Subject: kick-off, 24 kV porcelain bushing with arcing horns

Builders of oil-filled distribution transformers need an outdoor bushing that carries one high-voltage lead through the earthed cover and keeps the oil in. Its arcing horns must take surges away from the porcelain. We plan 20,000 a year. It is a middle-priced standard item, so cost counts, but a leak costs more.

**Ratings**
- 24 kV, 250 A, 50 Hz; 125 kV impulse with the horns at 155 mm; 50 kV wet.
- Creepage at least 440 mm. Air distance from live top to earthed flange at least 220 mm, horns aside.
- Horn gap settable on site from 90 to 155 mm.
- Air down to -30 °C, oil up to 100 °C.

**Interfaces**
- Cover to DIN 42531: 78 mm hole, four M10 studs (class 8.8 or A2-70) on a 123 mm circle. Porcelain collar 111 mm at most. The builder cuts the studs to our drawing.
- Winding lead: 70 mm² copper, brazed.
- Line side: ISO M12 stud for lugs, and a lugless connection for bare copper strand of 10 to 70 mm², arriving upright or level.

**Loads**
- IEC 60137 cantilever test: 1,000 N at the middle of the terminal stud.
- In service, 150 N sideways from the conductor.
- A perching bird: 10 N at a horn's tip, with no lasting bend.

**Room and mass**
- 450 mm above the cover and 90 mm below.
- 200 mm from the axis on the horn side, 90 mm elsewhere.
- 6 kg.

**Fitting and service**
- It arrives as one assembled unit, flange fittings included.
- Air trapped during filling can be let out.
- With the transformer dead and its oil lowered, a fitter renews the top seal or changes the porcelain from outside, with the winding lead left connected.

The designer's answer:

**What the brief fixes**

The cover fixes the flange, and the stud fixes the M12 thread. That leaves four problems: enough porcelain surface within 450 mm of height, two oil seals, a terminal that grips bare strand, and horns that can be set on site.

The hardest load is the cantilever test. Its nut and cap ride on rubber, which hardly resists tilting, so the stem itself carries the bending on down past them. At the thread's lower end, 1,000 N at the stud's middle acts on 42 mm and gives 42 Nm. An M12 root of 9.85 mm has a section modulus of 94 mm³, so the stress is about 445 MPa.

**Three sheds**

Creepage and height set the shed count. Three sheds of 155, 150 and 145 mm, 85 mm apart, give about 490 mm along the glaze from cap to clamping feet. Two sheds of these diameters give only about 420 mm, and making up the path with width would take them close to the 90 mm radius allowed. A fourth at this pitch raises the top from 401 to 486 mm above the cover. The two lower sheds are hollowed 18 mm underneath, which adds path without adding diameter. Drip edges break the water film.

The trunk is 73 mm over a 34 mm bore, a wall of 19.5 mm. A trunk of 83 mm would add about 0.5 kg, most of what the mass limit leaves.

**Holding the collar**

A metal flange cemented to the porcelain is one alternative, but then every porcelain change also replaces the flange. A plain one-piece ring fails on geometry. The sheds bar it from above, so it must pass over the collar from below, and then it has nothing to press on.

I therefore use a loose ring with a 112 mm bore and four separate feet. Each foot sits on its stud inside a lobe of the ring, and its nose reaches in over the 108 mm collar. At 15 Nm an M10 stud pulls 15 / (0.2 × 0.010) = 7.5 kN. Four studs put 30 kN on the gasket. Between the 78 mm cover hole and the collar's 105 mm flat there are 3,880 mm², so the pressure is 7.7 MPa.

The nose bears 9 to 14 mm inside the stud's axis, so each foot tries to tip. Its hole leans 2.5°. After a small tilt the stud lies against the inner side at the top and the outer side at the tail, and this stops the foot.

The ring is 2.5 mm S355 with a drawn rim. The feet are die-cast A380.

**Stem and top seal**

The stem is one piece of CuNi2SiCr, a copper alloy that ageing hardens to a yield of about 500 MPa. Brass CW617N costs less, but as forged it yields at about 150 MPa, a third of the 445 MPa above. Copper would run cooler, but forged soft it yields far below brass. The 12 mm shank has 113 mm² and carries 2.2 A/mm²; the thread has 84 mm² and carries 3.0 A/mm². The lead is brazed into a hole 11.5 mm wide and 15 mm deep, with a wet cloth round the shank, since the heat can soften the alloy.

A flat gasket under the cap would close the porcelain but leave the stem needing a second seal. Instead one nitrile ring, 30 mm across and 14 mm high, sits between 90° cones in cap and porcelain. The nut squeezes it against both cones and the stem together. The cap's seat stays 2 mm above the porcelain, so the rubber takes the load.

From below, the stem's collar pulls on a step in the bore through 2 mm of pressboard. Two ribs in keyways take the spanner's torque and spare the winding lead. Easing the nut and pressing the stem down bleeds the air.

**Gripping bare strand**

A set screw on the strand would cut thin wires. I use an eyebolt that draws the conductor into the vees of two jaws. The eye's hole is 11.5 mm, for 70 mm² strand of about 10.5 mm. Its countersunk mouths face 45° ramps in the jaws, so thin upright strand is wedged and not sheared. The eye moves 13.5 mm. Turned a quarter, it takes a level conductor and draws it against the barrel's plain mouth.

At 10 Nm the M8 thread pulls 6.25 kN. That is 171 MPa in its 36.6 mm² stress area and 144 MPa in the 43 mm² beside the hole. The eyebolt is phosphor bronze, because cold-worked brass can season-crack outdoors.

The clamp body screws onto the stem until its flat floor meets the stem's end. This preloads the thread without a jam nut, but the clamp faces wherever it comes tight.

**Horns**

The upper horn screws into the live cap. The lower one stands on an earthed bracket 168 mm from the axis, with a nut above and below. Sliding it 75 mm between its nuts opens the gap from 85 to about 158 mm.

The worst lever is the lower horn, 151 mm above its upper nut. There 10 N gives 1.5 Nm, or 141 MPa at the root of an M6 thread in S235. A 5 mm rod would reach about 237 MPa, just past its yield. So the rod is 6 mm.

**Shapes for 20,000 a year**

- **Insulator:** turned green, glazed and fired, so its outer edges are rounded. The collar's underside is ground, since it seals.
- **Stem, cap, clamp body:** forged with draft, machined at shank, threads, bores and seats, then tinned. The stem is quenched and aged before machining.
- **Eyebolt:** cold-headed, thread rolled, eye drilled.
- **Ring and bracket:** blanked and drawn with round corners, then pierced.
- **Feet:** die-cast, tilted in the die so that the leaning hole lies along the pull.
- **Toe plates:** one stroke of a compound die.
- **Horns:** plain rod, threaded at one end, the upper one bent at two diameters.
- **Gaskets:** the ring is moulded, the flat ones are die-cut.

Nuts, washers and the M10 bolts are bought.

**Order of assembly**

1. Put the pressboard gasket on the stem and feed both up the bore until the ribs engage. Add ring gasket, cap and nut.
2. Shed and collar bar the bolt heads from above and below. Bring the bracket and bolts in from the side, and lift the ring over the collar with its notches on the bolts.
3. With the ring held 25 mm high, slide each foot up its bolt and turn it into its lobe. Lower the set.
4. Add the flange gasket, then four toe plates and nuts, finger-tight. They hold the set together for delivery; the cover and its studs replace plates and bolts.
5. Fit both horns, then the clamp. Put a cord loop through its eye and a card sleeve over the horns; neither is in the model yet.

**Check against the brief**

- 250 A: 3.0 A/mm² at the stem's worst section; temperature rise to be tested.
- 125 kV impulse and 50 kV wet: to be tested.
- Creepage 440 mm: met, about 490 mm.
- Air distance 220 mm: met. Height alone gives 248 mm from cap rim to bolt heads and 246 mm to stud nuts; the way round the sheds is longer.
- Gap 90 to 155 mm: met where the lower horn hangs clear of the cover, 85 to about 158 mm. Over the cover it is missed: once cropped for 155 mm, the horn can't go back below about 125 mm.
- -30 to 100 °C: within nitrile's range; sealing to be tested.
- DIN 42531 cover: sizes met. The 66 mm tail enters the 78 mm hole, the collar is 108 mm against 111, and the bolt circle is 123 mm. Stud strength isn't shown: the pull gives 129 MPa in 58 mm², but the bending from the tipping feet has to be added and compared with the 450 MPa yield of A2-70. Our stud drawing is still to be made; the nut's top is 47 mm above the cover.
- Lead and M12 stud: met; a lug takes the clamp's place and needs its own M12 nut. Strand of 10 to 70 mm²: the sizes fit; grip, and the bite of the barrel's edge into thin level strand, to be tested.
- Cantilever 1,000 N: to be tested. The stem's yield as aged, about 500 MPa, is 12% above the 445 MPa; a brass stud, at about 150 MPa, would be likely to keep a bend. Before release the yield at shank and thread has to be proved above 445 MPa after the lead is brazed in, since that heat can soften it.
- Conductor pull 150 N: at the top of the jaws, 92 mm above the thread's lower end, it gives about 147 MPa. That is too near the yield of brass, but under a third of this stem's, so the stem holds. Slip in the jaws is to be tested.
- Horn tip 10 N: the rods hold, at 141 MPa; the bracket's thin sheet round the lower horn is to be tested.
- Room: met. 401 mm above the cover, 77 mm below (78 with the gasket squeezed), 179 mm on the horn side, 78 mm elsewhere.
- Mass 6 kg: met, 5.3 kg.
- Bleeding: to be tested, since the air has to pass the slackened rubber ring.
- One unit, service from outside: met. Both jobs take the M12 nut off, so a draw wire holds the stem, which stays on the lead.
- Cost: not costed; the unit cost at 20,000 a year has to be worked out before release.

These weak spots stay open:

- As delivered, at 85 mm, the gap sparks over at an estimated 90 kV. The fitter must open it to 155 mm for the full impulse rating, and a tag saying so has to be added.
- Beyond a gap of about 110 mm, the lower horn's spare thread passes the cover's face. Where it stands over the cover, it has to be cropped. Builders must be asked whether one setting is enough there; if not, the horn needs three lengths, since each can slide only about 30 mm between nut and cover.
- 15 Nm is the limit on the studs. The feet bed in and yield locally at their contact edges and throat. How far has to be worked out; if it goes on at each tightening, the throat must be thicker.
- Torque alone sets the flange gasket's squeeze; there is no stop. Unless the squeeze at 15 Nm proves right for the rubber, one must be added.

The horns must never be used for lifting: the bushing's 5.3 kg would bend them and could fall on someone's feet. So its packing must gain the cord loop through the clamp's eye as a handle and the card sleeve over both horns, which adds a little cost.

design.py (build123d, millimetres) builds the pieces and their assembly, and ends with product, the parts list, where each made piece names the folder of its shop programs. Its other words: bodies: what moves as one, the first standing still; joints: a tree, each at 0 in the pose drawn; after: joints that move first; holds_by: the pair that keeps a setting, or hand, or load; stops: copies that meet at the end of a range; order: each copy with the way it comes from, and how far; show: about six seconds of the product at work; stands: false if it is held, hung or bolted down; mounted: what a wall, door or bench holds; comes_out: pulls right out; part_of: the larger machine; yearly: how many are made in a year; spec: the ratings, loads, sizes and flows of such a product; turn: leaves its place by turning; lead: screwed in along its way; aside: pushed off its place meanwhile; tools: tool points with their payload.

FILE: design.py
"""Porcelain transformer bushing, 24 kV 250 A, with arcing horns and an eyebolt clamp."""
from math import radians, sin, tan

from build123d import *


# Threads and standard parts, by thread size
PITCH = {6: 1, 8: 1.25, 10: 1.5, 12: 1.75}
NUT_H = {6: 5.2, 8: 6.8, 10: 8, 12: 10.8}
FLATS = {6: 10, 8: 13, 10: 14, 12: 18}  # M10 in the small hexagon series
WASHER = {6: (6.4, 12), 8: (8.4, 16), 10: (10.5, 18)}
WASHER_T, SPRING_WASHER_D, SPRING_WASHER_T = 1.6, 14.8, 2  # the spring washer is drawn pressed flat
BOLT_D, BOLT_L, BOLT_HEAD_H = 10, 60, 6
BOLT_R, BOLT_HOLE = 123 / 2, 11  # DIN 42531: four M10 on 123
BOLT_ANGLES = (45, 135, 225, 315)
FORGE_DRAFT, SHANK_DRAFT, CORE_DRAFT = 5, 1, 2

# Insulator, from the end of its tail
TOP_Z, TRUNK_D, NECK_D = 374, 73, 40
SHED_DS, SHED_Z, SHED_PITCH = (155, 150, 145), 149, 85
SHED_SLOPE, SHED_EDGE_R, SHED_ROOT_R = 33, 5, 10
DRIP_W, DRIP_H, HOLLOWS = 8, 4, (18, 18, 4)  # recess behind each drip edge and its depth at the trunk
NECK_FOOT_D, NECK_R, TOP_SHED_SLOPE = 49, 25, 30
COLLAR_D, COLLAR_Z, COLLAR_H, COLLAR_R = 108, 81, 19, 1.5  # DIN 42531: 111 at most as fired; the underside is ground
TAIL_D, RIBS, RIB_PITCH, RIB_DEPTH = 66, 5, 12, 3.5
BORE_D, NECK_BORE_D, STEP_Z = 34, 15, TOP_Z - 35
GROOVE_W, GROOVE_SPAN, GROOVE_BORE, GROOVE_R = 7.5, 29, 19.5, 1.5  # keyways for the stem's ribs
SEAT_D = 33  # 90 degree gasket seats in porcelain and cap

# Gaskets
FLANGE_GASKET_D, FLANGE_GASKET_BORE, FLANGE_GASKET_T = 108, 76, 4  # DIN 42531 gasket N
INNER_GASKET_D, INNER_GASKET_T = 32, 2
INNER_GASKET_HOLE = [(16, 0, 3), (0, 11.5, 9), (-16, 0, 3), (0, -11.5, 9)]  # a lozenge round the stem's ribs
RING_GASKET_D, RING_GASKET_BORE, RING_GASKET_H, RING_GASKET_R = 30, 11.6, 14, 4  # free size; the seats squeeze it 16%

# Stem, from the top of its collar
STEM_D, STEM_Z, STEM_TOP_Z, STEM_THREAD_L = 12, STEP_Z - INNER_GASKET_T, 451, 65  # ISO M12 terminal stud
DOG_D, DOG_L = 9.5, 7  # plain end; it passes the clamp's part threads, and the clamp is screwed tight on it
STEM_L = STEM_TOP_Z - STEM_Z
STEM_COLLAR_D, STEM_COLLAR_H, SOCKET_D, SOCKET_END = 30, 5, 17, -19
KEY_W, KEY_SPAN, KEY_H, KEY_R, ROOT_D = 5, 26, 20, 1.5, 17  # two ribs against turning, with sloping ends
LEAD_D, LEAD_DEPTH, LEAD_CHAMFER = 11.5, 15, 0.75  # DIN 46235 barrel for the brazed 70 mm2 winding lead
STEM_CHAMFER, TOOL_R, CENTRE_DEPTH = (STEM_D - DOG_D) / 2, 0.4, 2.5

# Cap, from its rim. It rides on the ring gasket, clear of the porcelain; easing its nut drops the stem and bleeds the bore
CAP_Z, CAP_D, CAP_H, CAP_TOP_D, DOME_H = 370, 51, 24, 24, 20.5
SKIRT_T, SKIRT_H, CAP_HOLE = 2.5, 6, 12.5
BOSS_X, BOSS_Z, BOSS_W = 26, 13, 13
BOSS_TAP_DEPTH, BOSS_DRILL_DEPTH = 10, 12.5

# Clamp, from the foot of its hexagon; the eyebolt lies along x
CLAMP_Z, HEX_AF, HEX_H, POST_D, EYE_Z = 426, 18, 19, 17, 37
CLAMP_TAP_DEPTH, CLAMP_DRILL_DEPTH = 22, STEM_TOP_Z - CLAMP_Z  # the flat floor bears on the stem's end
BARREL_D, BARREL_END_D, BARREL_MOUTH_X, BARREL_END_X = 22, 19, -5, 12
JAW_L, JAW_W, JAW_H, JAW_GAP, VEE_X, VEE_ANGLE = 13.5, 21, 7, 15.5, -8.5, 120
SADDLE_W, WEB_W, JAW_DRAFT, JAW_R = 19, 13, 3, 3
EYE_BORE, EYE_FLOOR_X, SHANK_HOLE = 17, 8, 8.5  # the jaws guide the open eye
EYEBOLT_D, EYEBOLT_L, EYEBOLT_THREAD_L = 8, 28, 25
EYE_D, EYE_L, EYE_NOSE_R, EYE_CHAMFER = EYE_BORE - 0.3, 21, 5, 1
CABLE_HOLE, CABLE_HOLE_AT, EYE_TRAVEL = LEAD_D, 9.5, 13.5  # DIN 48201 strand of 10 to 70 mm2, upright or level
EYE_MOUTH_D, RAMP_X, RAMP_ANGLE = 15, -6, 45  # the eye's countersinks face ramps in the vees, so the strand is wedged, not sheared

# Fixing ring and horn bracket, from their top faces
RING_Z, RING_T, RING_H, RING_D, RING_BORE = 112.5, 2.5, 9.5, 132, 112
LOBE_REACH, LOBE_W, LOBE_R, LOBE_BLEND_R, DRAW_R = 77, 32, 12, 18, 3
BRACKET_T, BRACKET_H, APEX_R, ARM_ANGLE, ARM_END_ANGLE = 1.5, 8.5, 11, 23, 58
ARM_W, WINDOW_X, WINDOW_R, BRACKET_BORE = 13, 63, 6, 107
BRACKET_Z = RING_Z + BRACKET_T

# Pressure foot, from its top; its nose points along -x
FOOT_Z = RING_Z - RING_T
FOOT_H, FOOT_W, HEEL_X = 22, 19.6, LOBE_REACH - RING_T - BOLT_R - 0.3
NOSE_H, THROAT_X, THROAT_R = FOOT_Z - COLLAR_Z - COLLAR_H, -5, 5
# Sections: depth, nose, heel, width
FOOT_ROWS = [(0, -10.5, 10, 19.2), (DRAW_R, -14.5, HEEL_X, FOOT_W), (NOSE_H - 1, -14.4, 12.2, 19.2), (FOOT_H, -8.5, 8.5, 16)]
# The hole leans: the bolt lies against its inner side at the top and its outer side at the tail, which stops the foot from tipping
FOOT_HOLE, HOLE_X, HOLE_LEAN = 10.5, 0.1, 2.5

# Toe plates, which hold the flange set together, finger-tight, until the tank's cover takes their place
TOE_L, TOE_W, TOE_T, TOE_SWINGS = 18, 20, 3, (0, 0, -30, 0)
TOE_CORNERS = [(TOE_W / 2, TOE_W / 2, 9.5), (-TOE_L, TOE_W / 2, 2), (-TOE_L, -TOE_W / 2, 2), (TOE_W / 2, -TOE_W / 2, 9.5)]
TOE_Z = COLLAR_Z - FLANGE_GASKET_T - TOE_T

# Horns
HORN_D, HORN_CHAMFER, HORN_THREAD_L, HORN_HOLE = 6, 1, 28, 6.6
HORN_DROOP, HORN_RUN, HORN_BEND, HORN_BEND_R, HORN_TIP = 5, 95, 36, 12, 28
HORN_ENGAGED = 9
LOCK_TRAVEL = 13
LOWER_HORN_X, LOWER_HORN_L, LOWER_HORN_Z = 168, 167, BRACKET_Z - 9
# The gap opens from 85 to the 155 of DIN 42531; where the horn stands over the cover, the fitter crops its spare thread
LOWER_THREAD_L, GAP_TRAVEL = 95, 75


def slope(angle):
    return tan(radians(angle))


def rounded(corners):
    """A polygon of corners (x, y) or (x, y, radius)."""
    with BuildSketch() as outline:
        with BuildLine():
            Polyline([c[:2] for c in corners], close=True)
        make_face()
        for x, y, radius in (c for c in corners if len(c) == 3):
            fillet(outline.vertices().sort_by_distance((x, y))[0], radius)
    return outline.sketch


def shed(d, z, hollow, angle, root_d, root_r):
    """Corners of one shed: from the trunk out under the drip edge, and up its back."""
    tip = d / 2 - SHED_EDGE_R + SHED_EDGE_R / slope(angle / 2)
    drip = d / 2 - DRIP_W
    return [(TRUNK_D / 2, z + hollow, 4), (drip - DRIP_H, z + DRIP_H, 4), (drip, z, 4), (tip, z, SHED_EDGE_R),
            (root_d / 2, z + (tip - root_d / 2) * slope(angle), root_r)]


def make_insulator():
    tail, shoulder = TAIL_D / 2, COLLAR_Z + COLLAR_H
    corners = [(BORE_D / 2, 0, 2), (tail, 0, 5)]
    for z in range(RIB_PITCH, (RIBS + 1) * RIB_PITCH, RIB_PITCH):
        corners += [(tail, z - 4, 5), (tail - RIB_DEPTH, z, 2.5), (tail, z + 4, 5)]
    corners += [(tail, COLLAR_Z, 1), (COLLAR_D / 2, COLLAR_Z, COLLAR_R), (COLLAR_D / 2, shoulder, COLLAR_R),
                (TRUNK_D / 2, shoulder, 5)]
    roots = 2 * [(SHED_SLOPE, TRUNK_D, SHED_ROOT_R)] + [(TOP_SHED_SLOPE, NECK_FOOT_D, NECK_R)]
    for k, (d, hollow, root) in enumerate(zip(SHED_DS, HOLLOWS, roots)):
        corners += shed(d, SHED_Z + k * SHED_PITCH, hollow, *root)
    corners += [(NECK_D / 2, TOP_Z, 2.5), (SEAT_D / 2, TOP_Z), (NECK_BORE_D / 2, TOP_Z - (SEAT_D - NECK_BORE_D) / 2),
                (NECK_BORE_D / 2, STEP_Z), (BORE_D / 2, STEP_Z, 1)]
    with BuildPart() as insulator:
        with BuildSketch(Plane.XZ):
            add(rounded(corners))
        revolve()
        with BuildSketch(Plane.XY.offset(STEP_Z)) as keyways:
            RectangleRounded(GROOVE_SPAN, GROOVE_W, GROOVE_W / 3)
            Circle(GROOVE_BORE / 2)
            fillet(keyways.vertices().sort_by_distance((0, 0))[:4], GROOVE_R)
        extrude(amount=KEY_H + 2, mode=Mode.SUBTRACT)
    return insulator.part


def flat_ring(bore, d, t):
    with BuildPart() as ring:
        with BuildSketch():
            Circle(d / 2)
            Circle(bore / 2, mode=Mode.SUBTRACT)
        extrude(amount=t)
    return ring.part


def make_flange_gasket():
    return flat_ring(FLANGE_GASKET_BORE, FLANGE_GASKET_D, FLANGE_GASKET_T)


def make_inner_gasket():
    with BuildPart() as gasket:
        with BuildSketch():
            Circle(INNER_GASKET_D / 2)
            add(rounded(INNER_GASKET_HOLE), mode=Mode.SUBTRACT)
        extrude(amount=INNER_GASKET_T)
    return gasket.part


def make_ring_gasket():
    bore, rim, half = RING_GASKET_BORE / 2, RING_GASKET_D / 2, RING_GASKET_H / 2
    with BuildPart() as gasket:
        with BuildSketch(Plane.XZ):
            add(rounded([(bore, -half), (rim, -half, RING_GASKET_R), (rim, half, RING_GASKET_R), (bore, half)]))
        revolve()
    return gasket.part


def drill_point(d):
    """The length of a 140 degree drill point."""
    return d / 2 * slope(20)


def drilled(d, depth, thread=0, thread_depth=0, flat=False):
    """The room of a blind hole along +z, with its thread and its drill point or flat floor."""
    mouth = [(thread / 2, 0), (thread / 2, thread_depth), (d / 2, thread_depth)] if thread else [(d / 2, 0)]
    with BuildPart() as hole:
        with BuildSketch(Plane.XZ):
            add(rounded([(0, 0), *mouth, (d / 2, depth), (0, depth if flat else depth + drill_point(d))]))
        revolve()
    return hole.part


def stem_body(socket, shank, rib_end):
    """Collar and ribs as forged, between the corners of a socket and of a shank; the ribs slope up to rib_end."""
    collar = STEM_COLLAR_D / 2
    with BuildPart() as body:
        with BuildSketch():
            RectangleRounded(KEY_SPAN, KEY_W, KEY_R)
        extrude(amount=rib_end, taper=SHANK_DRAFT)
        with BuildSketch(Plane.XZ):
            add(rounded([(0, 0), (STEM_D / 2 + rib_end, 0), (0, STEM_D / 2 + rib_end)]))
        revolve(mode=Mode.INTERSECT)
        with BuildSketch(Plane.XZ):
            add(rounded([*socket, (collar - STEM_COLLAR_H * slope(FORGE_DRAFT), -STEM_COLLAR_H, 1.5), (collar, 0),
                         (ROOT_D / 2, 0, 0.5), *shank]))
        revolve()
    return body.part


def make_stem():
    r, root, lead = STEM_D / 2, ROOT_D / 2 - KEY_H * slope(SHANK_DRAFT), LEAD_D / 2
    floor = SOCKET_END + LEAD_DEPTH
    socket = [(0, floor + drill_point(LEAD_D)), (lead, floor), (lead, SOCKET_END + LEAD_CHAMFER), (lead + LEAD_CHAMFER, SOCKET_END),
              (SOCKET_D / 2, SOCKET_END), (SOCKET_D / 2, -STEM_COLLAR_H, TOOL_R)]
    shank = [(root, KEY_H + r - root), (r, KEY_H), (r, STEM_L - DOG_L - STEM_CHAMFER), (DOG_D / 2, STEM_L - DOG_L),
             (DOG_D / 2, STEM_L), (CENTRE_DEPTH * slope(30), STEM_L), (0, STEM_L - CENTRE_DEPTH)]
    return stem_body(socket, shank, KEY_H)


# The boss's face, with z along the upper horn and x upward
BOSS_FACE = Plane((BOSS_X, 0, BOSS_Z), x_dir=(slope(HORN_DROOP), 0, 1), z_dir=(1, 0, -slope(HORN_DROOP)))


def cap_forging():
    rim, top, inside = CAP_D / 2, CAP_TOP_D / 2, CAP_D / 2 - SKIRT_T
    with BuildPart() as cap:
        with BuildSketch(Plane.XZ) as dome:
            with BuildLine():
                Polyline((top + 1, DOME_H), (top, CAP_H), (0, CAP_H), (0, 0), (rim, 0))
                RadiusArc((top + 1, DOME_H), (rim, 0), rim + 1)
            make_face()
            fillet(dome.vertices().sort_by_distance((top + 1, DOME_H))[0], 4)
        revolve()
        with BuildSketch(Plane.YZ):
            crown = BOSS_Z + BOSS_W / 2
            foot = BOSS_W / 2 + crown * slope(FORGE_DRAFT)
            add(rounded([(-foot, 0), (foot, 0), (BOSS_W / 2, crown, 7), (-BOSS_W / 2, crown, 7)]))
        extrude(amount=BOSS_X + 4)
        split(bisect_by=Plane((BOSS_X + 3, 0, 0), z_dir=(1, 0, slope(FORGE_DRAFT))), keep=Keep.BOTTOM)
        with BuildSketch(Plane.XZ):
            add(rounded([(0, 0), (inside, 0), (inside - 1, SKIRT_H, 2), (0, SKIRT_H)]))
        revolve(mode=Mode.SUBTRACT)
    return cap.part


def make_cap():
    with BuildPart() as cap:
        add(cap_forging())
        split(bisect_by=BOSS_FACE, keep=Keep.BOTTOM)
        with BuildSketch(Plane.XZ):
            add(rounded([(0, SKIRT_H), (SEAT_D / 2, SKIRT_H), (CAP_HOLE / 2, SKIRT_H + (SEAT_D - CAP_HOLE) / 2),
                         (CAP_HOLE / 2, CAP_H), (0, CAP_H)]))
        revolve(mode=Mode.SUBTRACT)
        tapped = drilled(HORN_D - PITCH[HORN_D], BOSS_DRILL_DEPTH, HORN_D, BOSS_TAP_DEPTH)
        add(BOSS_FACE.location * Rot(X=180) * tapped, mode=Mode.SUBTRACT)
    return cap.part


def clamp_forging():
    jaw_top, ledge = EYE_Z + JAW_GAP / 2 + JAW_H, EYE_Z - JAW_GAP / 2 - 1
    with BuildPart() as body:
        # Hexagon and post
        with BuildSketch():
            RegularPolygon(HEX_AF / 2, 6, major_radius=False, rotation=30)
        extrude(amount=EYE_Z)
        with BuildSketch(Plane.XZ):
            add(rounded([(0, 0), (HEX_AF, 0), (HEX_AF, HEX_H - 4), (POST_D / 2, HEX_H), (POST_D / 2, EYE_Z - 4), (0, EYE_Z - 4)]))
        revolve(mode=Mode.INTERSECT)
        with BuildSketch(Plane.XZ):
            add(rounded([(BARREL_MOUTH_X, ledge), (BARREL_MOUTH_X, EYE_Z), (-JAW_L, EYE_Z), (-JAW_L, ledge - 1)]))
        extrude(amount=POST_D, both=True, mode=Mode.SUBTRACT)
        # Saddle and two jaws, with a vee for the conductor
        with BuildSketch(Plane.YZ), Locations((0, EYE_Z)):
            RectangleRounded(SADDLE_W, JAW_GAP + JAW_H, 2)
        extrude(amount=BARREL_MOUTH_X, taper=JAW_DRAFT)
        with BuildSketch(Plane.YZ), Locations((0, EYE_Z)), GridLocations(0, JAW_GAP + JAW_H, 1, 2):
            RectangleRounded(JAW_W, JAW_H, JAW_R)
        extrude(amount=-JAW_L, taper=JAW_DRAFT)
        with BuildSketch():
            half = JAW_L * slope(VEE_ANGLE / 2)
            add(rounded([(VEE_X, 0, 2), (VEE_X - JAW_L, half), (VEE_X - JAW_L, -half)]))
        extrude(amount=jaw_top, mode=Mode.SUBTRACT)
        for side in (1, -1):
            with BuildSketch(Plane((RAMP_X, 0, EYE_Z), x_dir=(0, 1, 0), z_dir=(-slope(RAMP_ANGLE), 0, side))):
                Circle(CABLE_HOLE / 2)
            extrude(amount=JAW_GAP, mode=Mode.SUBTRACT)
        # Barrel, and the web that backs the upper jaw
        with BuildSketch(Plane.XY.offset(EYE_Z)):
            add(rounded([(BARREL_MOUTH_X, 0), (BARREL_END_X, 0), (BARREL_END_X, BARREL_END_D / 2, 1.5), (0, BARREL_D / 2),
                         (BARREL_MOUTH_X, BARREL_D / 2 + BARREL_MOUTH_X * slope(FORGE_DRAFT))]))
        revolve(axis=Axis((0, 0, EYE_Z), (1, 0, 0)))
        for x, top, width in ((0, jaw_top - 1, WEB_W), (BARREL_END_X - 2, EYE_Z + BARREL_END_D / 2 - 0.5, WEB_W / 2)):
            with BuildSketch(Plane.YZ.offset(x)), Locations((0, (top + EYE_Z) / 2)):
                SlotOverall(top - EYE_Z, width, rotation=90)
        loft()
    return body.part


def make_clamp_body():
    with BuildPart() as body:
        add(clamp_forging())
        with Locations(Plane((-JAW_L, 0, EYE_Z), z_dir=(-1, 0, 0))):
            CounterBoreHole(SHANK_HOLE / 2, EYE_BORE / 2, JAW_L + EYE_FLOOR_X)
        add(drilled(STEM_D - PITCH[STEM_D], CLAMP_DRILL_DEPTH, STEM_D, CLAMP_TAP_DEPTH, flat=True), mode=Mode.SUBTRACT)
    return body.part


def make_eyebolt():
    r = EYEBOLT_D / 2
    with BuildPart() as eyebolt:
        with BuildSketch(Plane.XZ):
            add(rounded([(0, -EYEBOLT_L), (r - 1, -EYEBOLT_L), (r, 1 - EYEBOLT_L), (r, 0, 0.2), (EYE_D / 2 - EYE_CHAMFER, 0),
                         (EYE_D / 2, EYE_CHAMFER), (EYE_D / 2, EYE_L, EYE_NOSE_R), (0, EYE_L)]))
        revolve()
        for side in (1, -1):
            with Locations(Plane((side * EYE_D / 2, 0, CABLE_HOLE_AT), z_dir=(side, 0, 0))):
                CounterSinkHole(CABLE_HOLE / 2, EYE_MOUTH_D / 2, counter_sink_angle=2 * RAMP_ANGLE)
    return eyebolt.part


def ring_outline():
    with BuildSketch() as outline:
        Circle(RING_D / 2 + LOBE_BLEND_R)
        for angle in BOLT_ANGLES[:2]:
            RectangleRounded(2 * (LOBE_REACH + LOBE_BLEND_R), LOBE_W + 2 * LOBE_BLEND_R, LOBE_R + LOBE_BLEND_R, rotation=angle)
        offset(amount=-LOBE_BLEND_R)
    return outline.sketch


def vee_outline(x=0, inset=0, radius=APEX_R):
    """Corners of the bracket's triangle from x to its apex, drawn in by inset."""
    apex = LOWER_HORN_X + (APEX_R - inset) / sin(radians(ARM_ANGLE))
    half = (apex - x) * slope(ARM_ANGLE)
    return [(x, -half), (apex, 0, radius), (x, half)]


def window_corners():
    near, apex, far = vee_outline(WINDOW_X, ARM_W, WINDOW_R)
    return [(*near, 2), apex, (*far, 2)]


def drawn_form(outline, t, depth, inset=0):
    """The outside of a pressing t thick, with its top at z = 0; with inset = t, its inside."""
    with BuildPart() as form:
        with BuildSketch(Plane.XY.offset(-depth)):
            add(outline)
            if inset:
                offset(amount=-inset)
        extrude(amount=depth - inset)
        fillet(form.edges().group_by(Axis.Z)[-1], DRAW_R + t - inset)
    return form.part


def make_fixing_ring():
    with BuildPart() as ring:
        add(drawn_form(ring_outline(), RING_T, RING_H))
        add(drawn_form(ring_outline(), RING_T, RING_H, RING_T), mode=Mode.SUBTRACT)
        with BuildSketch():  # the bolts stand in notches of the bore
            Circle(RING_BORE / 2)
            for angle in BOLT_ANGLES[:2]:
                SlotCenterToCenter(2 * BOLT_R, BOLT_HOLE, rotation=angle)
        extrude(amount=-RING_H, mode=Mode.SUBTRACT)
    return ring.part


def make_horn_bracket():
    with BuildPart() as bracket:
        add(drawn_form(rounded(vee_outline()), BRACKET_T, BRACKET_H))
        add(drawn_form(rounded(vee_outline()), BRACKET_T, BRACKET_H, BRACKET_T), mode=Mode.SUBTRACT)
        with BuildSketch():
            reach = 2 * LOWER_HORN_X
            add(rounded([(0, 0), (reach, -reach * slope(ARM_END_ANGLE)), (reach, reach * slope(ARM_END_ANGLE))]))
        extrude(amount=-BRACKET_H, mode=Mode.INTERSECT)
        Hole(BRACKET_BORE / 2)
        with PolarLocations(BOLT_R, len(BOLT_ANGLES), BOLT_ANGLES[0]):
            Hole(BOLT_HOLE / 2)
        with Locations((LOWER_HORN_X, 0)):
            Hole(HORN_HOLE / 2)
        with BuildSketch():
            add(rounded(window_corners()))
        extrude(amount=-BRACKET_T, mode=Mode.SUBTRACT)
    return bracket.part


def foot_hole():
    with BuildPart() as hole:
        with BuildSketch(Plane((HOLE_X, 0, 0)).rotated((0, HOLE_LEAN, 0)).offset(0.5)):
            Circle(FOOT_HOLE / 2)
        extrude(amount=-FOOT_H - 1, taper=-CORE_DRAFT)
    return hole.part


def make_pressure_foot():
    with BuildPart() as foot:
        for depth, nose, heel, width in FOOT_ROWS:
            with BuildSketch(Plane.XY.offset(-depth)), Locations(((nose + heel) / 2, 0)):
                RectangleRounded(heel - nose, width, width / 2 - 1)
        loft(ruled=True)
        with BuildSketch(Plane.XZ):  # room for the collar
            add(rounded([(-FOOT_W, -NOSE_H), (THROAT_X, -NOSE_H, THROAT_R), (0, -FOOT_H), (-FOOT_W, -FOOT_H)]))
        extrude(amount=FOOT_W, both=True, mode=Mode.SUBTRACT)
        add(foot_hole(), mode=Mode.SUBTRACT)
    return foot.part


def make_toe_plate():
    with BuildPart() as plate:
        with BuildSketch():
            add(rounded(TOE_CORNERS))
            Circle(BOLT_HOLE / 2, mode=Mode.SUBTRACT)
        extrude(amount=TOE_T)
    return plate.part


def make_upper_horn():
    with BuildPart() as horn:
        with BuildLine(Plane.XZ):
            run = Line((0, 0), (0, HORN_RUN))
            bend = CenterArc((-HORN_BEND_R, HORN_RUN), HORN_BEND_R, 0, HORN_BEND)
            Line(bend @ 1, bend @ 1 + (bend % 1) * HORN_TIP)
        with BuildSketch():
            Circle(HORN_D / 2)
        sweep()
        chamfer(horn.faces().filter_by(GeomType.PLANE).edges(), HORN_CHAMFER)
    return horn.part


def make_lower_horn():
    with BuildPart() as horn:
        with BuildSketch():
            Circle(HORN_D / 2)
        extrude(amount=LOWER_HORN_L)
        chamfer(horn.edges().filter_by(GeomType.CIRCLE), HORN_CHAMFER)
    return horn.part


def hexagon(d, h):
    """The chamfered hexagon of a nut or bolt head for thread d."""
    r = FLATS[d] / 2
    with BuildPart() as head:
        with BuildSketch():
            RegularPolygon(r, 6, major_radius=False)
        extrude(amount=h)
        with BuildSketch(Plane.XZ):
            add(rounded([(0, 0), (r - 0.1, 0), (r + h * 0.8, h / 2), (r - 0.1, h), (0, h)]))
        revolve(mode=Mode.INTERSECT)
    return head.part


def make_nut(d):
    with BuildPart() as nut:
        add(hexagon(d, NUT_H[d]))
        Hole(d / 2)
    return nut.part


def make_bolt():
    with BuildPart() as bolt:
        with BuildSketch():
            Circle(BOLT_D / 2)
        extrude(amount=-BOLT_L)
        chamfer(bolt.edges().sort_by(Axis.Z)[0], 0.6)
        add(hexagon(BOLT_D, BOLT_HEAD_H))
    return bolt.part


def make_washer(d):
    return flat_ring(*WASHER[d], WASHER_T)


def make_spring_washer():
    with BuildPart() as washer:
        add(flat_ring(WASHER[EYEBOLT_D][0], SPRING_WASHER_D, SPRING_WASHER_T))
        Box(1, SPRING_WASHER_D, 4 * SPRING_WASHER_T, rotation=(0, 20, 0), align=(Align.CENTER, Align.MAX, Align.CENTER), mode=Mode.SUBTRACT)
    return washer.part


def at_bolt(angle, z):
    return Rot(Z=angle) * Pos(BOLT_R, 0, z)


def on_eyebolt(x):
    return Pos(x, 0, CLAMP_Z + EYE_Z) * Rot(Y=90)


def on_upper_horn(along):
    return Pos(Z=CAP_Z) * BOSS_FACE.location * Pos(Z=along)


WASHER_ZS = (BRACKET_Z, RING_Z, RING_Z, BRACKET_Z)
CLAMP_NUT_X = BARREL_END_X + WASHER_T + SPRING_WASHER_T

if __name__ == "__main__":
    foot, toe_plate, bolt = make_pressure_foot(), make_toe_plate(), make_bolt()
    washer, nut, horn_nut = make_washer(BOLT_D), make_nut(BOLT_D), make_nut(HORN_D)
    assembly = Compound(children=[
        Location() * make_insulator(),  # Insulator-1
        Pos(Z=STEM_Z) * make_stem(),  # Stem-1
        Pos(Z=STEM_Z) * make_inner_gasket(),  # Inner gasket-1
        Pos(Z=(TOP_Z + CAP_Z + SKIRT_H) / 2) * make_ring_gasket(),  # Ring gasket-1
        Pos(Z=CAP_Z) * make_cap(),  # Cap-1
        Pos(Z=CAP_Z + CAP_H) * make_nut(STEM_D),  # Stem nut-1
        Pos(Z=CLAMP_Z) * make_clamp_body(),  # Clamp body-1
        on_eyebolt(EYE_FLOOR_X) * Rot(X=180) * make_eyebolt(),  # Eyebolt-1
        on_eyebolt(BARREL_END_X) * make_washer(EYEBOLT_D),  # Clamp washer-1
        on_eyebolt(CLAMP_NUT_X - SPRING_WASHER_T) * make_spring_washer(),  # Spring washer-1
        on_eyebolt(CLAMP_NUT_X) * make_nut(EYEBOLT_D),  # Clamp nut-1
        Pos(Z=RING_Z) * make_fixing_ring(),  # Fixing ring-1
        Pos(Z=BRACKET_Z) * make_horn_bracket(),  # Horn bracket-1
        Pos(Z=COLLAR_Z - FLANGE_GASKET_T) * make_flange_gasket(),  # Flange gasket-1
        *[at_bolt(a, FOOT_Z) * foot for a in BOLT_ANGLES],  # Pressure foot
        *[at_bolt(a, z) * washer for a, z in zip(BOLT_ANGLES, WASHER_ZS)],  # Flange washer
        *[at_bolt(a, z + WASHER_T) * Rot(Z=-a) * bolt for a, z in zip(BOLT_ANGLES, WASHER_ZS)],  # Flange bolt
        *[at_bolt(a, TOE_Z) * Rot(Z=swing) * toe_plate for a, swing in zip(BOLT_ANGLES, TOE_SWINGS)],  # Toe plate
        *[at_bolt(a, TOE_Z - NUT_H[BOLT_D]) * Rot(Z=-a) * nut for a in BOLT_ANGLES],  # Flange nut
        on_upper_horn(-HORN_ENGAGED) * make_upper_horn(),  # Upper horn-1
        on_upper_horn(0) * horn_nut,  # Horn nut-1
        Pos(LOWER_HORN_X, 0, LOWER_HORN_Z) * make_lower_horn(),  # Lower horn-1
        Pos(LOWER_HORN_X, 0, BRACKET_Z) * make_washer(HORN_D),  # Horn washer-1
        Pos(LOWER_HORN_X, 0, BRACKET_Z + WASHER_T) * horn_nut,  # Horn nut-2
        Pos(LOWER_HORN_X, 0, RING_Z - NUT_H[HORN_D]) * horn_nut,  # Horn nut-3
    ])


def four(piece):
    return [f"{piece}-{k + 1}" for k in range(len(BOLT_ANGLES))]


def put(copies, side, travel):
    return {"put": copies, "from": side, "travel": travel}


def thread(male, d, start, end):
    return [{"male": male, "d": d, "pitch": PITCH[d], "from": start, "to": end}]


UP, DOWN, LEFT, RIGHT = [0, 0, 1], [0, 0, -1], [-1, 0, 0], [1, 0, 0]
CLAMP_TURN = 360 * EYE_TRAVEL / PITCH[EYEBOLT_D]
OFF_TURN = 360 * (EYE_FLOOR_X + EYEBOLT_L + 1 - CLAMP_NUT_X) / PITCH[EYEBOLT_D]
LOCK_TURN, GAP_TURN = 360 * LOCK_TRAVEL / PITCH[HORN_D], 360 * GAP_TRAVEL / PITCH[HORN_D]
COLLAR_PLAY, RING_LIFT, TWIST_RISE = BOLT_R - (BOLT_D + COLLAR_D) / 2, 25, 12
CORE = ["Insulator-1", "Stem-1", "Inner gasket-1", "Ring gasket-1", "Cap-1", "Stem nut-1"]
TIN, ZINC = "tin", "zinc steel"
product = {
    "name": "Porcelain transformer bushing with arcing horns",
    "yearly": 20000,
    "pieces": {
        "Insulator": {"folder": "insulator", "material": "porcelain", "finish": "#451313 glossy glaze"},
        "Stem": {"folder": "stem", "material": "copper alloy CuNi2SiCr", "finish": TIN,
                 "threads": thread(True, STEM_D, (0, 0, STEM_L - DOG_L), (0, 0, STEM_L - STEM_THREAD_L))},
        "Cap": {"folder": "cap", "material": "brass CW617N", "finish": TIN,
                "threads": thread(False, HORN_D, BOSS_FACE.origin, BOSS_FACE.offset(-BOSS_TAP_DEPTH).origin)},
        "Clamp body": {"folder": "clamp_body", "material": "brass CW617N", "finish": TIN,
                       "threads": thread(False, STEM_D, (0, 0, 0), (0, 0, CLAMP_TAP_DEPTH))},
        "Eyebolt": {"folder": "eyebolt", "material": "phosphor bronze", "finish": TIN,
                    "threads": thread(True, EYEBOLT_D, (0, 0, -EYEBOLT_L), (0, 0, EYEBOLT_THREAD_L - EYEBOLT_L))},
        "Inner gasket": {"folder": "inner_gasket", "material": "pressboard", "finish": "card"},
        "Ring gasket": {"folder": "ring_gasket", "material": "rubber NBR", "finish": "black rubber"},
        "Flange gasket": {"folder": "flange_gasket", "material": "rubber NBR", "finish": "black rubber"},
        "Fixing ring": {"folder": "fixing_ring", "material": "structural steel S355", "finish": ZINC},
        "Horn bracket": {"folder": "horn_bracket", "material": "steel DC01", "finish": ZINC},
        "Pressure foot": {"folder": "pressure_foot", "material": "aluminium A380", "finish": "aluminium"},
        "Toe plate": {"folder": "toe_plate", "material": "mild steel S235", "finish": ZINC},
        "Upper horn": {"folder": "upper_horn", "material": "mild steel S235", "finish": ZINC,
                       "threads": thread(True, HORN_D, (0, 0, 0), (0, 0, HORN_THREAD_L))},
        "Lower horn": {"folder": "lower_horn", "material": "mild steel S235", "finish": ZINC,
                       "threads": thread(True, HORN_D, (0, 0, 0), (0, 0, LOWER_THREAD_L))},
        "Stem nut": {"bought": "ISO4032 M12", "material": "brass", "finish": TIN},
        "Clamp washer": {"bought": "ISO7089 M8", "material": "stainless steel 304"},
        "Spring washer": {"bought": "spring lock washer DIN 127 B8", "material": "stainless spring steel 301", "grams": 2},
        "Clamp nut": {"bought": "ISO4032 M8", "material": "stainless steel 304"},
        "Flange bolt": {"bought": f"small hexagon bolt GB 21 M{BOLT_D}x{BOLT_L}", "material": "steel", "finish": ZINC, "grams": 38,
                        "threads": thread(True, BOLT_D, (0, 0, 0), (0, 0, -BOLT_L))},
        "Flange washer": {"bought": "small washer DIN 433 10.5", "material": "steel", "finish": ZINC, "grams": 2},
        "Flange nut": {"bought": "small hexagon nut GB 51 M10", "material": "steel", "finish": ZINC, "grams": 6,
                       "threads": thread(False, BOLT_D, (0, 0, 0), (0, 0, NUT_H[BOLT_D]))},
        "Horn nut": {"bought": "ISO4032 M6"},
        "Horn washer": {"bought": "ISO7089 M6"},
    },
    "bodies": {"bushing": ["Insulator-1"], "eyebolt": ["Eyebolt-1"], "clamp nut": ["Clamp nut-1"], "upper horn": ["Upper horn-1"],
               "lock nut": ["Horn nut-1"], "lower horn": ["Lower horn-1"], "jam nut": ["Horn nut-2"], "under nut": ["Horn nut-3"]},
    "joints": [
        # The eye turns all round, and comes right out once its nut is off
        {"name": "eye", "type": "turn-slide", "on": "bushing", "moves": "eyebolt", "at": on_eyebolt(0).position, "axis": LEFT,
         "range": {"slide": [0, EYE_TRAVEL], "turn": [-180, 180]}, "after": {"clamp nut": CLAMP_TURN},
         "holds_by": ["Clamp nut-1", "Spring washer-1"]},
        {"name": "clamp nut", "type": "screw", "on": "eyebolt", "moves": "clamp nut", "at": on_eyebolt(0).position, "axis": RIGHT,
         "pitch": PITCH[EYEBOLT_D], "range": [0, OFF_TURN], "comes_out": True},
        {"name": "aim", "type": "screw", "on": "bushing", "moves": "upper horn", "at": on_upper_horn(0).position,
         "axis": BOSS_FACE.z_dir, "pitch": PITCH[HORN_D], "range": [-180, 360 * (BOSS_DRILL_DEPTH + 3) / PITCH[HORN_D]],
         "comes_out": True, "after": {"lock nut": 720}, "holds_by": ["Horn nut-1", "Cap-1"]},
        {"name": "lock nut", "type": "screw", "on": "upper horn", "moves": "lock nut", "at": on_upper_horn(0).position,
         "axis": BOSS_FACE.z_dir, "pitch": PITCH[HORN_D], "range": [0, LOCK_TURN]},
        # The lower horn is held by both nuts gripping the bracket; eased, it hangs on the upper one and can turn
        {"name": "gap", "type": "slide", "on": "bushing", "moves": "lower horn", "at": [LOWER_HORN_X, 0, BRACKET_Z], "axis": DOWN,
         "range": [0, GAP_TRAVEL], "after": {"jam nut": GAP_TURN}, "holds_by": ["Horn nut-2", "Lower horn-1"]},
        {"name": "jam nut", "type": "screw", "on": "lower horn", "moves": "jam nut", "at": [LOWER_HORN_X, 0, BRACKET_Z], "axis": UP,
         "pitch": PITCH[HORN_D], "range": [0, GAP_TURN]},
        {"name": "under nut", "type": "screw", "on": "lower horn", "moves": "under nut", "at": [LOWER_HORN_X, 0, RING_Z], "axis": UP,
         "pitch": PITCH[HORN_D], "range": [0, GAP_TURN], "after": {"jam nut": GAP_TURN, "gap": GAP_TRAVEL}},
    ],
    "stops": [
        {"joint": "eye.slide", "at": 0, "between": ["Eyebolt-1", "Clamp body-1"]},
        {"joint": "eye.slide", "at": EYE_TRAVEL, "between": ["Clamp nut-1", "Spring washer-1"]},
        {"joint": "clamp nut", "at": 0, "between": ["Clamp nut-1", "Spring washer-1"]},
        {"joint": "lock nut", "at": 0, "between": ["Horn nut-1", "Cap-1"]},
        {"joint": "under nut", "at": GAP_TURN, "between": ["Horn nut-3", "Horn bracket-1"]},
        {"joint": "gap", "at": 0, "between": ["Horn nut-3", "Horn bracket-1"]},
        {"joint": "gap", "at": GAP_TRAVEL, "between": ["Horn nut-2", "Horn washer-1"]},
        {"joint": "jam nut", "at": 0, "between": ["Horn nut-2", "Horn washer-1"]},
    ],
    "order": [
        {"put": ["Insulator-1"]},
        {"group": "stem", "steps": [{"put": ["Stem-1"]}, put(["Inner gasket-1"], UP, 120)]},
        put(["@stem"], DOWN, 460),
        put(["Ring gasket-1"], UP, 90),
        put(["Cap-1"], UP, 90),
        put(["Stem nut-1"], UP, 60),
        # Shed and collar bar the bolts' heads, so these go in from the side, and the ring comes up under them
        {"group": "bracket", "steps": [{"put": ["Horn bracket-1"]}, put(["Flange washer-1", "Flange washer-4"], UP, 20),
                                       put(["Flange bolt-1", "Flange bolt-4"], UP, 70)]},
        put(["@bracket"], RIGHT, 60),
        *[{"group": f"bolt {k}", "steps": [{"put": [f"Flange bolt-{k}"]}, put([f"Flange washer-{k}"], DOWN, 70)]} for k in (2, 3)],
        *[put([f"@bolt {k}"], LEFT, 60) for k in (2, 3)],
        put(["Fixing ring-1"], DOWN, 130),
        # With the ring lifted, each foot passes the collar nose aside, and takes a quarter turn on its way into the lobe
        *[{"put": [name], "path": [[0, 0, -TWIST_RISE], [0, 0, -120]], "lead": 4 * TWIST_RISE, "at": at_bolt(a, FOOT_Z).position,
           "aside": {copy: Vector(-COLLAR_PLAY, 0, -RING_LIFT).rotate(Axis.Z, a) for copy in CORE}}
          for name, a in zip(four("Pressure foot"), BOLT_ANGLES)],
        put(["Flange gasket-1"], DOWN, 90),
        put(four("Toe plate"), DOWN, 90),
        put(four("Flange nut"), DOWN, 30),
        {"group": "upper horn", "steps": [{"put": ["Upper horn-1"]}, put(["Horn nut-1"], -BOSS_FACE.z_dir, 30)]},
        put(["@upper horn"], BOSS_FACE.z_dir, 20),
        {"group": "lower horn", "steps": [{"put": ["Lower horn-1"]}, put(["Horn nut-2"], DOWN, 20), put(["Horn washer-1"], DOWN, 20)]},
        put(["@lower horn"], UP, 20),
        put(["Horn nut-3"], DOWN, 20),
        {"group": "clamp", "steps": [{"put": ["Clamp body-1"]}, put(["Eyebolt-1"], LEFT, 60), put(["Clamp washer-1"], RIGHT, 30),
                                     put(["Spring washer-1"], RIGHT, 30), put(["Clamp nut-1"], RIGHT, 30)]},
        put(["@clamp"], UP, 30),
    ],
    "show": [
        {"move": {"clamp nut": CLAMP_TURN, "jam nut": GAP_TURN, "lock nut": LOCK_TURN / 2}, "seconds": 1.5},
        {"move": {"eye.slide": EYE_TRAVEL, "gap": GAP_TRAVEL, "aim": 45}, "seconds": 1.5},
        {"move": {"eye.turn": 90, "aim": 0}, "seconds": 1},
        {"move": {"eye.slide": 0, "clamp nut": 0, "under nut": GAP_TURN, "lock nut": 0}, "seconds": 2},
    ],
    "stands": False,
    "mounted": ["Flange gasket-1", *four("Flange bolt")],
    "part_of": "oil-filled distribution transformer",
    # bil_kv holds with the horn gap set to 155; at 85, as delivered, it sparks over at roughly 90 kV
    "spec": {"volts": 24000, "amps": 250, "hz": 50, "ka": 4.42, "bil_kv": 125, "watts_lost": 5.5, "cooling": "ONAN",
             "use": "outdoor", "celsius": [-30, 100], "size": [None, max(SHED_DS), 478], "grams": 5300,
             "mates": [["Insulator-1", "bushing 24/250"], ["Fixing ring-1", "PCD 123"], ["Stem-1", "stud M12"]],
             "swap": {"pull": UP, "grip": "Insulator-1", "live": False, "tools": True,
                      "release": "oil lowered; clamp, M12 nut, cap and ring gasket off; a draw wire tied to the stem's thread, "
                                 "since the stem stays on the winding lead; then four M10 nuts"},
             # IEC 60137: the cantilever test load acts at the middle of the terminal stud; about 545 N at the eye bends the stem as much at the thread's lower end
             "loads": [{"on": "Stem-1", "newtons": 1000, "way": [0, 1, 0], "at": [0, 0, (CAP_Z + CAP_H + NUT_H[STEM_D] + STEM_TOP_Z) / 2]}]},
}
